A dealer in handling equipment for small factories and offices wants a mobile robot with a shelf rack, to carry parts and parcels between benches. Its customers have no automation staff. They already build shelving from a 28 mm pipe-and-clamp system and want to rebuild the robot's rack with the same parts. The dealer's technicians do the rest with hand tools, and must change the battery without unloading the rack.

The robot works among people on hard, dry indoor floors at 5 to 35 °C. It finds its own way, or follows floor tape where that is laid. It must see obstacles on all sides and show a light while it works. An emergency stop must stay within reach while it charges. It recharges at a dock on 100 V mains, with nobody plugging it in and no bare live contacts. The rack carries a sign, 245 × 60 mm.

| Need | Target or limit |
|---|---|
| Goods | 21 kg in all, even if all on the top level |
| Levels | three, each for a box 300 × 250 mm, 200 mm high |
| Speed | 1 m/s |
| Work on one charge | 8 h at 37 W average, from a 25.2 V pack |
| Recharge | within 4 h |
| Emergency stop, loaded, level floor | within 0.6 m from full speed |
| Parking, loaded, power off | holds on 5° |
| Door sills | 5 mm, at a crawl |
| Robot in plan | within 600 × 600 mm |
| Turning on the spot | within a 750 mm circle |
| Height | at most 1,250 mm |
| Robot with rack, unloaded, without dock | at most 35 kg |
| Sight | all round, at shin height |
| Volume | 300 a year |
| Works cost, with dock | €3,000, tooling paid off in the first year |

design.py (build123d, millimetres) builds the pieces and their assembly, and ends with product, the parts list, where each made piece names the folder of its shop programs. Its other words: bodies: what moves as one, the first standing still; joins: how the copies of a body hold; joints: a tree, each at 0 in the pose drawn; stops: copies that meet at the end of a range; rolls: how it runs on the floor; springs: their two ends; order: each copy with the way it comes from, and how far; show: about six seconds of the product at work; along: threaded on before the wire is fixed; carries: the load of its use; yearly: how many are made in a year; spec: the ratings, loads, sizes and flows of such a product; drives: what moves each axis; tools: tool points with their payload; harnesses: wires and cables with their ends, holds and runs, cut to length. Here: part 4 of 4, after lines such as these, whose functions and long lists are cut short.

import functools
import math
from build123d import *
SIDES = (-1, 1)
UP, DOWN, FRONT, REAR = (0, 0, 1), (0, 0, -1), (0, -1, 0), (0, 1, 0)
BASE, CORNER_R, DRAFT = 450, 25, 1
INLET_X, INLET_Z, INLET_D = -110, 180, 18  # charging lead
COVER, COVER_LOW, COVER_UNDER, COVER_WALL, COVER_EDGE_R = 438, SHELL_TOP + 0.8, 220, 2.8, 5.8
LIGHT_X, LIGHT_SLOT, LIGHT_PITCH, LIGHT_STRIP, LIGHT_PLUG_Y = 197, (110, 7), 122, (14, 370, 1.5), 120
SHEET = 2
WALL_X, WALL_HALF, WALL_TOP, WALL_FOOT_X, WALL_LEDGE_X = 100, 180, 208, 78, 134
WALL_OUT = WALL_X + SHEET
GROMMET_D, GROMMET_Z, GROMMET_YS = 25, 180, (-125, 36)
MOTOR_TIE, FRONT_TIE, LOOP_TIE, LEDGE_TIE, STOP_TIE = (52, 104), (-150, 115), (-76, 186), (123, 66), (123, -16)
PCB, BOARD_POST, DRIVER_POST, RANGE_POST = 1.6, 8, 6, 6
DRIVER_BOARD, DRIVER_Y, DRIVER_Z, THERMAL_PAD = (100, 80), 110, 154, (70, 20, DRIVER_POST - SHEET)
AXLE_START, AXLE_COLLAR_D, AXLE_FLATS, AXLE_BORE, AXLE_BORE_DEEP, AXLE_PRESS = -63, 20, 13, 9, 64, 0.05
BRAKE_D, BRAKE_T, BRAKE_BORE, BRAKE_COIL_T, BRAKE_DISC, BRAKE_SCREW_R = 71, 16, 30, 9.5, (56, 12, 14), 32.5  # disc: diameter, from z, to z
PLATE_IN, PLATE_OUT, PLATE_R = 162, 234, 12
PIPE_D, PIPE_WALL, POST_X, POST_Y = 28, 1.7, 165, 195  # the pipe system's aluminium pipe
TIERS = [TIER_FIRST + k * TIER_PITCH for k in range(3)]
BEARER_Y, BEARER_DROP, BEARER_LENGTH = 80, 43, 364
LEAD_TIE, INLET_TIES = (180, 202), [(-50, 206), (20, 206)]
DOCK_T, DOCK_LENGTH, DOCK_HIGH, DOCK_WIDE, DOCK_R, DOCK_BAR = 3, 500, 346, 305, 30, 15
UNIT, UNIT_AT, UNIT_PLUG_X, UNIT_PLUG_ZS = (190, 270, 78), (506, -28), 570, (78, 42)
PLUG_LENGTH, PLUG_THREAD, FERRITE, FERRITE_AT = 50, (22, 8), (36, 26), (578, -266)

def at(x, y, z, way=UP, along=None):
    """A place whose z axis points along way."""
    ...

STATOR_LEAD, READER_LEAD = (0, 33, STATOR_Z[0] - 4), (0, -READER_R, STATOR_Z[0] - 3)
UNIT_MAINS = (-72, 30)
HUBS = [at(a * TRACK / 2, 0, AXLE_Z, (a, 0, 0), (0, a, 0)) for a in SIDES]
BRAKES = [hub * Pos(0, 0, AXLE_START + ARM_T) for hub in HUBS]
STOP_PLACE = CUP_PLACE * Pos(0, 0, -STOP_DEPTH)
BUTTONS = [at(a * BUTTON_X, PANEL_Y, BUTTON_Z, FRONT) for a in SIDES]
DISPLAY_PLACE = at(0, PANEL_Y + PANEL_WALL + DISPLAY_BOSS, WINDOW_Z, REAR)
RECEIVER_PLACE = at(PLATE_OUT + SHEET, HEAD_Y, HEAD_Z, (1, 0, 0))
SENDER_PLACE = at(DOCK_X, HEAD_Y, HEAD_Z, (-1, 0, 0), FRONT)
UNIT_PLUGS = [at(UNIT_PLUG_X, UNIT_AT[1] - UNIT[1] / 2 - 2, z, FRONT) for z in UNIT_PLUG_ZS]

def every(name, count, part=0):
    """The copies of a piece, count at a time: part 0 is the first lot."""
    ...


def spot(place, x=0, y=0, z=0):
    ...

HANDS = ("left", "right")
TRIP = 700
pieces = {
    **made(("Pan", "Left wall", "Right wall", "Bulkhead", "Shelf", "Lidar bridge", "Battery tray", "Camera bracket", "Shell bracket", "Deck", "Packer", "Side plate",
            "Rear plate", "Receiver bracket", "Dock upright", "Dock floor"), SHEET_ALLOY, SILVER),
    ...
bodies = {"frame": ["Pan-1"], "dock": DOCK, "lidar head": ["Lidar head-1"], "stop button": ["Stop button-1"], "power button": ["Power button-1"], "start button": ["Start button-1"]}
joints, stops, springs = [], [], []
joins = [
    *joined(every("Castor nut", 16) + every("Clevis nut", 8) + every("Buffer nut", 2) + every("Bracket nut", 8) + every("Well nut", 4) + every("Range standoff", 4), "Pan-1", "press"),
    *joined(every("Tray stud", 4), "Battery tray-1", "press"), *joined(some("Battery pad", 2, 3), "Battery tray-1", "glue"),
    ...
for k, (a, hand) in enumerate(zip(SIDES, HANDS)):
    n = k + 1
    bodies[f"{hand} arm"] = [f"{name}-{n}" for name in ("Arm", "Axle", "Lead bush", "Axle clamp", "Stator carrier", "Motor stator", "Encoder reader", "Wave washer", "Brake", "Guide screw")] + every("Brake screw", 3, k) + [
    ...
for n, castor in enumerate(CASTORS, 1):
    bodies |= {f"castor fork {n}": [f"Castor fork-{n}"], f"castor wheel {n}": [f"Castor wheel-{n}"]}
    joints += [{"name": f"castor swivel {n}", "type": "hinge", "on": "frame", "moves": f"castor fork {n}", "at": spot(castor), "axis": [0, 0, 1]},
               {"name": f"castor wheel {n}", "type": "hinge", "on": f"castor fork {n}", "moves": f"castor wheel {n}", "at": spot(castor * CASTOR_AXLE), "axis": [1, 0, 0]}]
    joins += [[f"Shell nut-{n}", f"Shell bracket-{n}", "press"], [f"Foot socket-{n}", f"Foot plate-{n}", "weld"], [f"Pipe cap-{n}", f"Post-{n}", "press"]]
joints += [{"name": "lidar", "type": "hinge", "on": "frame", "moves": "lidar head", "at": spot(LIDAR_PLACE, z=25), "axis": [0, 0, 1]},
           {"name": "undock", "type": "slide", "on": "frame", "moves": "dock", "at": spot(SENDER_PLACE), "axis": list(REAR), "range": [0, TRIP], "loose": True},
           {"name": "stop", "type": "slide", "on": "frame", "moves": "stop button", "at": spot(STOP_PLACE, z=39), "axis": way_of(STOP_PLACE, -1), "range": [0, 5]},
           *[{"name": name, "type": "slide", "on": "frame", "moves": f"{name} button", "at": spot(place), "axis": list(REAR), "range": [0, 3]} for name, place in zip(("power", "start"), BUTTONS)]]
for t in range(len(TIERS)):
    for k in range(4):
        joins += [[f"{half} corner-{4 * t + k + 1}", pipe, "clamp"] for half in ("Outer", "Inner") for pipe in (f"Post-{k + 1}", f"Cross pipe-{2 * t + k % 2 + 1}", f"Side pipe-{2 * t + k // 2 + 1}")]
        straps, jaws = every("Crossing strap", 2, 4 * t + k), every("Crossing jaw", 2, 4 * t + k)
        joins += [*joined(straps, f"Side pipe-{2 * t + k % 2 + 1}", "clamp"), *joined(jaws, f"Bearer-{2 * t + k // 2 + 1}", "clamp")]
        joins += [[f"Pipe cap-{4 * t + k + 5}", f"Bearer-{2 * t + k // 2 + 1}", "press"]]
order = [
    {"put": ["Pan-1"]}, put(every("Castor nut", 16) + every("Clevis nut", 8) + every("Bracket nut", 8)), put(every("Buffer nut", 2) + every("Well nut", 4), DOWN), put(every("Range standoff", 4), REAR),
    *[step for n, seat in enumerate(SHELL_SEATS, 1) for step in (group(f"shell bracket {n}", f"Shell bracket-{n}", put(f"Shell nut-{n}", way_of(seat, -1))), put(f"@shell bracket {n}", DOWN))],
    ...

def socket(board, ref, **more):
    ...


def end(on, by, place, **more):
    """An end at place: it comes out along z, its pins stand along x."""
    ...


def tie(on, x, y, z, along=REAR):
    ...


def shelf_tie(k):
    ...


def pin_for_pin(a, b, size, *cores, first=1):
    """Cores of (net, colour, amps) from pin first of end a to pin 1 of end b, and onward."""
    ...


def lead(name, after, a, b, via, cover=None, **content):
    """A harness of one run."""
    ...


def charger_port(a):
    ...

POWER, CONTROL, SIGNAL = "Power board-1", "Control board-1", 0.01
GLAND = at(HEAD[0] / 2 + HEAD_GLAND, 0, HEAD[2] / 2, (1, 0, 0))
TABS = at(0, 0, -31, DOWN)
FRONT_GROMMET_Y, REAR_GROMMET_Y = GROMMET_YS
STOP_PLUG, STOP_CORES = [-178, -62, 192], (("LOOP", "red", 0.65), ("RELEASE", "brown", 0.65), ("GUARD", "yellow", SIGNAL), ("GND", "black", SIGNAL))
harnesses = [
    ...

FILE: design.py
    {"name": "Stop lead", "after": "Stop contacts-1",  # wired on the bench; it plugs in just under the shell's mouth
     "ends": {"plug": {"by": "JST SM 4", "at": STOP_PLUG, "out": list(FRONT), "row": [1, 0, 0], "mates": "Switch harness.stop", "after": "@shell"},
              **{name: end("Stop contacts-1", "ferrule", STOP_PLACE * at(0, b * 19, -39, (0, b, 0)), pitch=10) for name, b in zip(("upper", "lower"), SIDES)}},
     "runs": [["plug", 125, [-172, -130, 196], [-150, -154, 188], "upper"], ["plug", 175, [-176, -108, 170], [-160, -120, 110], [-148, -146, 94], "lower"]],
     "wires": [[net, f"plug.{k + 1}", f"{('upper', 'lower')[k % 2]}.{k // 2 + 1}", f"AWG24 {colour}", amps] for k, (net, colour, amps) in enumerate(STOP_CORES)]},
    {"name": "Front harness", "after": "Range screw-4",
     "ends": {"panel": socket(CONTROL, "J6"), "bus": socket(CONTROL, "J7"), "range": socket("Range board-1", "J1"), "display": end("Display-1", "JST PH 4", DISPLAY_PLACE * Pos(0, 0, PCB + 6)),
              "button": end("Start switch-1", "spade 2.8", BUTTONS[1] * TABS, pitch=11)},
     "holds": {"t1": shelf_tie(3), "t2": tie("Right wall-1", WALL_OUT + 2, *FRONT_TIE, UP)},
     "runs": [["panel", 115, [50, -36, 182], [80, -62, 160], "t1"], ["bus", 115, [64, -20, 180], [84, -58, 158], "t1"], ["t1", 100, [74, -118, 174], [62, -134, 202], "button"],
              ["t1", 150, [66, -120, 174], [20, -140, 194], [0, -160, 201], "display"],
              ["t1", 140, [85, -114, 166], [WALL_X, FRONT_GROMMET_Y, GROMMET_Z], [116, -134, 168], [107, -148, 138], "t2", 95, [105, -168, 94], [116, -202, 103], "range"]],
     "wires": [*pin_for_pin("panel", "display", "AWG26", ("GND", "black", 0.06), ("+3V3", "red", 0.06), ("SCL", "yellow", SIGNAL), ("SDA", "blue", SIGNAL)),
               *pin_for_pin("panel", "button", "AWG24", ("START", "green", SIGNAL), ("GND", "black", SIGNAL), first=5),
               *pin_for_pin("bus", "range", "AWG28", ("+3V3", "red", 0.06), ("GND", "black", 0.06), ("RANGE_SCL", "yellow", SIGNAL), ("RANGE_SDA", "blue", SIGNAL), ("SHUT_L", "white", SIGNAL), ("SHUT_R", "grey", SIGNAL))]},
    lead("Charge lead", "@shell", socket(POWER, "J2"), end("Charge unit-1", "XT30", charger_port(-1), after="Charge unit-1"),
         [210, [-46, 170, 198], [-80, 192, 188], [INLET_X + 2, 208, 181], [INLET_X, BASE / 2, INLET_Z], [INLET_X + 8, 243, 186], [-80, 243, 202], "t1", 71, "t2", 70, [55, 246, 203]], "sleeve",
         holds={f"t{k}": tie("Rear plate-1", x, PLATE_OUT + 3, z, (1, 0, 0)) for k, (x, z) in enumerate(INLET_TIES, 1)},
         wires=pin_for_pin("a", "b", "AWG18", ("GND", "black", 6), ("CHARGE", "red", 6))),
    lead("Receiver lead", "Side plate screw-2", end("Receiving head-1", "lead", RECEIVER_PLACE * GLAND), end("Charge unit-1", "Mini-Fit 2", charger_port(1)),
         [150, [254, 110, 172], "t1", 130, [238, 226, 202], [212, 252, 202]], holds={"t1": tie("Side plate-1", PLATE_OUT + 3.5, *LEAD_TIE)},
         cables=[{"kind": "2x1.0 cable", "d": 6.5, "from": "a", "to": "b", "cores": [["AC1", "1", "1", "white", 6.8], ["AC2", "2", "2", "black", 6.8]]}]),
    {"name": "Sender leads", "after": "@dock",
     "ends": {"head": end("Sending head-1", "lead", SENDER_PLACE * GLAND),
              **{name: end("Power unit-1", "M23 4", place * Pos(0, 0, PLUG_LENGTH), drawn=f"Round plug-{n}") for n, (name, place) in enumerate(zip(("coil", "signal"), UNIT_PLUGS), 1)}},
     "holds": {"fork": {"at": [532, -288, 14], "along": [1, 0, 0]}, "ferrite": {"by": "Ferrite-1", "at": [*FERRITE_AT, FERRITE[0] / 2], "along": list(REAR), "after": "Ferrite-1"}},
     "runs": [{"via": ["head", 375, [324, -220, 128], [335, -275, 76], [385, -284, 30], [450, -282, 12], "fork"], "cover": "grey spiral"},
              ["fork", 145, [576, -284, 46], [572, -252, 76], "coil"], ["fork", 61, [570, -298, 17], "ferrite", 60, "signal"]],
     "cables": [{"kind": "2x2.5 cable", "d": 9, "from": "head", "to": "coil", "cores": [["HF1", "1", "1", "white", 9], ["HF2", "2", "2", "black", 9]]},
                {"kind": "2x0.5 cable", "d": 5, "from": "head", "to": "signal", "cores": [["SENSE", "3", "1", "white", SIGNAL], ["RETURN", "4", "2", "black", SIGNAL]]}]},
    lead("Mains cord", "@dock", end("Power unit-1", "lead", Pos(*UNIT_AT, DOCK_BAR + DOCK_T) * at(UNIT_MAINS[0], -UNIT[1] / 2 - 8, UNIT_MAINS[1], FRONT)),
         {"by": "open", "at": [640, 130, 22], "out": list(FRONT), "body": "dock"},  # it goes on to an earthed wall plug
         [230, [430, -200, 70], [400, -192, 104], [366, -196, 72], [374, -206, 34], "floor", 385, [466, -208, 50], [474, -200, 110], [436, -180, 152], [396, -135, 140], [420, -92, 108], "top",
          365, [570, -70, 104], [628, -30, 76], [640, 60, 26]],
         holds={"floor": {"by": "tape", "on": "Dock floor-1", "at": [412, -210, DOCK_BAR + DOCK_T + 3.3], "along": [1, 0, 0]},
                "top": {"by": "tape", "on": "Power unit-1", "at": [475, -82, DOCK_BAR + DOCK_T + UNIT[2] + 3.3], "along": [1, 0, 0]}},
         cables=[{"kind": "3x0.75 sheathed mains cable", "d": 6.5, "from": "a", "to": "b", "cores": [["L", "1", "1", "black", 2.4], ["N", "2", "2", "white", 2.4], ["PE", "3", "3", "green-yellow", 0]]}]),
]
for k, (a, hand) in enumerate(zip(SIDES, map(str.title, HANDS))):
    n, hub = k + 1, HUBS[k]
    board = f"Driver board-{n}"
    harnesses += [
        lead(f"{hand} driver supply", "Shelf screw-8", socket(POWER, f"J{3 + k}", keyed="either fits"), socket(board, "J1"),
             [95, [a * 68, 104, 192], [a * 83, 94, 168], "t1", 150, [a * 84, 44, 164], [a * WALL_X, REAR_GROMMET_Y + 2, GROMMET_Z - 3], [a * 124, 56, 178], [a * 138, 98, 179]], holds={"t1": shelf_tie(2 + 3 * k)},
             wires=[*pin_for_pin("a", "b", "AWG18", (f"VM_{hand[0]}>VM", "red", 4.2), ("GND", "black", 4.5)), ["RELEASE", "a.3", "b.3", "AWG22 brown", 0.3]]),
        lead(f"{hand} driver bus", "Shelf screw-8", socket(CONTROL, f"J{2 + k}", keyed="by length"), socket(board, "J4"),
             [135, [a * 56, 28, 188], [a * WALL_X, REAR_GROMMET_Y - 2, GROMMET_Z + 4], [a * 119, 44, 197], "t1", 60 + 15 * a, [a * 126, DRIVER_Y + 16 * a - 8, 196]], "twisted",
             holds={"t1": tie(f"{hand} wall-1", a * LEDGE_TIE[0], LEDGE_TIE[1], WALL_TOP - SHEET - 1.2)},
             wires=pin_for_pin("a", "b", "AWG28", ("CANH", "yellow", SIGNAL), ("CANL", "green", SIGNAL), ("GND", "black", SIGNAL), *[("GND>SIDE", "grey", SIGNAL)] * (a < 0))),  # the fourth wire tells a driver that it is the left one
        {"name": f"{hand} motor leads", "after": f"Lead bush-{n}",
         "ends": {"stator": end(f"Motor stator-{n}", "solder", hub * at(*STATOR_LEAD, FRONT)), "reader": end(f"Encoder reader-{n}", "solder", hub * at(*READER_LEAD, REAR)),
                  **{name: socket(board, ref, after=f"Clevis screw-{4 * n}", fitted_in_place=True) for name, ref in (("phases", "J2"), ("sensors", "J3"))}},
         "holds": {"bush": {"by": f"Lead bush-{n}", "at": spot(hub, z=AXLE_START + 2), "along": [1, 0, 0]},
                   "t1": {**tie(f"{hand} wall-1", a * (WALL_OUT + 3), *MOTOR_TIE), "after": f"Clevis screw-{4 * n}"}},
         "runs": [*[{"via": via, "cover": "sleeve"} for via in (["stator", 83, spot(hub, 0, 8, -8), spot(hub, 0, 1, -22), "bush"], ["reader", 73, spot(hub, 0, -9, -8), spot(hub, 0, -2, -22), "bush"],
                                                                ["bush", 80, [a * 110, 7, 80], [a * 106, 28, 98], "t1"])],
                  ["t1", 84 - 4 * a, [a * 120, 76, 110], [a * 136, DRIVER_Y - 4 * a - 10, 119], "phases"], ["t1", 105 + 15 * a, [a * 122, 70, 112], [a * 136, DRIVER_Y + 20 * a - 14, 132], "sensors"]],
         "wires": [*pin_for_pin("stator", "phases", "AWG20 PTFE", ("U", "yellow", 4.2), ("V", "green", 4.2), ("W", "blue", 4.2)),
                   *pin_for_pin("stator", "sensors", "AWG28 PTFE", ("+5V", "red", 0.02), ("GND", "black", 0.02), ("HALL_U", "yellow", SIGNAL), ("HALL_V", "green", SIGNAL), ("HALL_W", "blue", SIGNAL), first=4),
                   *pin_for_pin("sensors", "reader", "AWG28 PTFE", ("+5V", "orange", 0.02), ("GND", "brown", 0.02), ("ENC_A", "white", SIGNAL), ("ENC_B", "grey", SIGNAL), first=6)]},
        lead(f"{hand} brake lead", f"Clevis screw-{4 * n}", end(f"Brake-{n}", "lead", BRAKES[k] * Rot(0, 0, 90 - 60 * a) * at(BRAKE_D / 2, 0, BRAKE_COIL_T / 2, (1, 0, 0))), socket(board, "J6"),
             [135 - 15 * a, [a * 149, 55, 112], [a * 145, DRIVER_Y - 18 * a - 14, 140], [a * 130, DRIVER_Y - 18 * a, 124]], "sleeve",
             wires=pin_for_pin("a", "b", "AWG26 PTFE", ("RELEASE", "brown", 0.3), ("BRAKE", "blue", 0.3))),
        lead(f"{hand} light lead", "@shell", socket(board, "J5"), end(f"Light strip-{n}", "JST PH 2", at(a * LIGHT_X, LIGHT_PLUG_Y, COVER_UNDER - 7, DOWN, REAR)),
             [145, [a * 145, DRIVER_Y - 12 * a, 192], [a * 172, 135, 168], [a * 194, 128, 180]], wires=pin_for_pin("a", "b", "AWG26", ("+12V", "red", 0.13), ("LIGHT", "black", 0.13))),
    ]

product = {
    "name": "Mobile robot with shelf rack",
    "yearly": 300,
    "pieces": pieces, "bodies": bodies, "joins": joins, "joints": joints, "stops": stops, "springs": springs, "order": order, "harnesses": harnesses,
    # The controller ramps at 0.5 m/s2 to 1 m/s forward and 0.3 m/s astern, stops with the rated torque at most, and gives the peak only at a crawl, for sills.
    "drives": [*[{"joint": f"{hand} wheel", "by": [f"Motor stator-{n}", f"Motor rotor-{n}"], "rated": 2.5, "peak": 6, "speed": 764, "brake": True} for n, hand in enumerate(HANDS, 1)],
               {"joint": "lidar", "by": ["Lidar base-1", "Lidar head-1"], "rated": 0.02, "peak": 0.04, "speed": 3600}],  # the scanner's own motor; its torque is an estimate
    "rolls": {"along": list(FRONT), "wheels": [[f"{hand} wheel", f"Tyre-{n}"] for n, hand in enumerate(HANDS, 1)] + [[f"castor wheel {n}", f"Castor wheel-{n}"] for n in range(1, 5)]},
    "tools": [{"on": "Bearer-5", "at": [0, 0, TIERS[-1] - BEARER_DROP + PIPE_D / 2], "payload_kg": 21}],  # all the goods in their worst place, the top tier
    "carries": [{"on": every("Bearer", 6), "newtons": 210}],
    "show": [{"light": True, "seconds": 0.4}, {"move": {"start": 3}, "seconds": 0.3}, {"move": {"start": 0, "lidar": 360}, "seconds": 0.3},
             {"move": {"roll": TRIP, "undock": TRIP, "lidar": 2160}, "seconds": 2.2},
             {"move": {"roll": TRIP - 80, "undock": TRIP - 80, "lidar": 2880, **{f"castor swivel {n}": 180 for n in range(1, 5)}}, "seconds": 0.8},
             {"move": {"roll": 0, "undock": 0, "lidar": 4680}, "seconds": 2.2}],
    "spec": {"grams": 32850, "size": [None, None, 1130], "volts": 25.2, "watts": 37, "run_hours": 8},
}
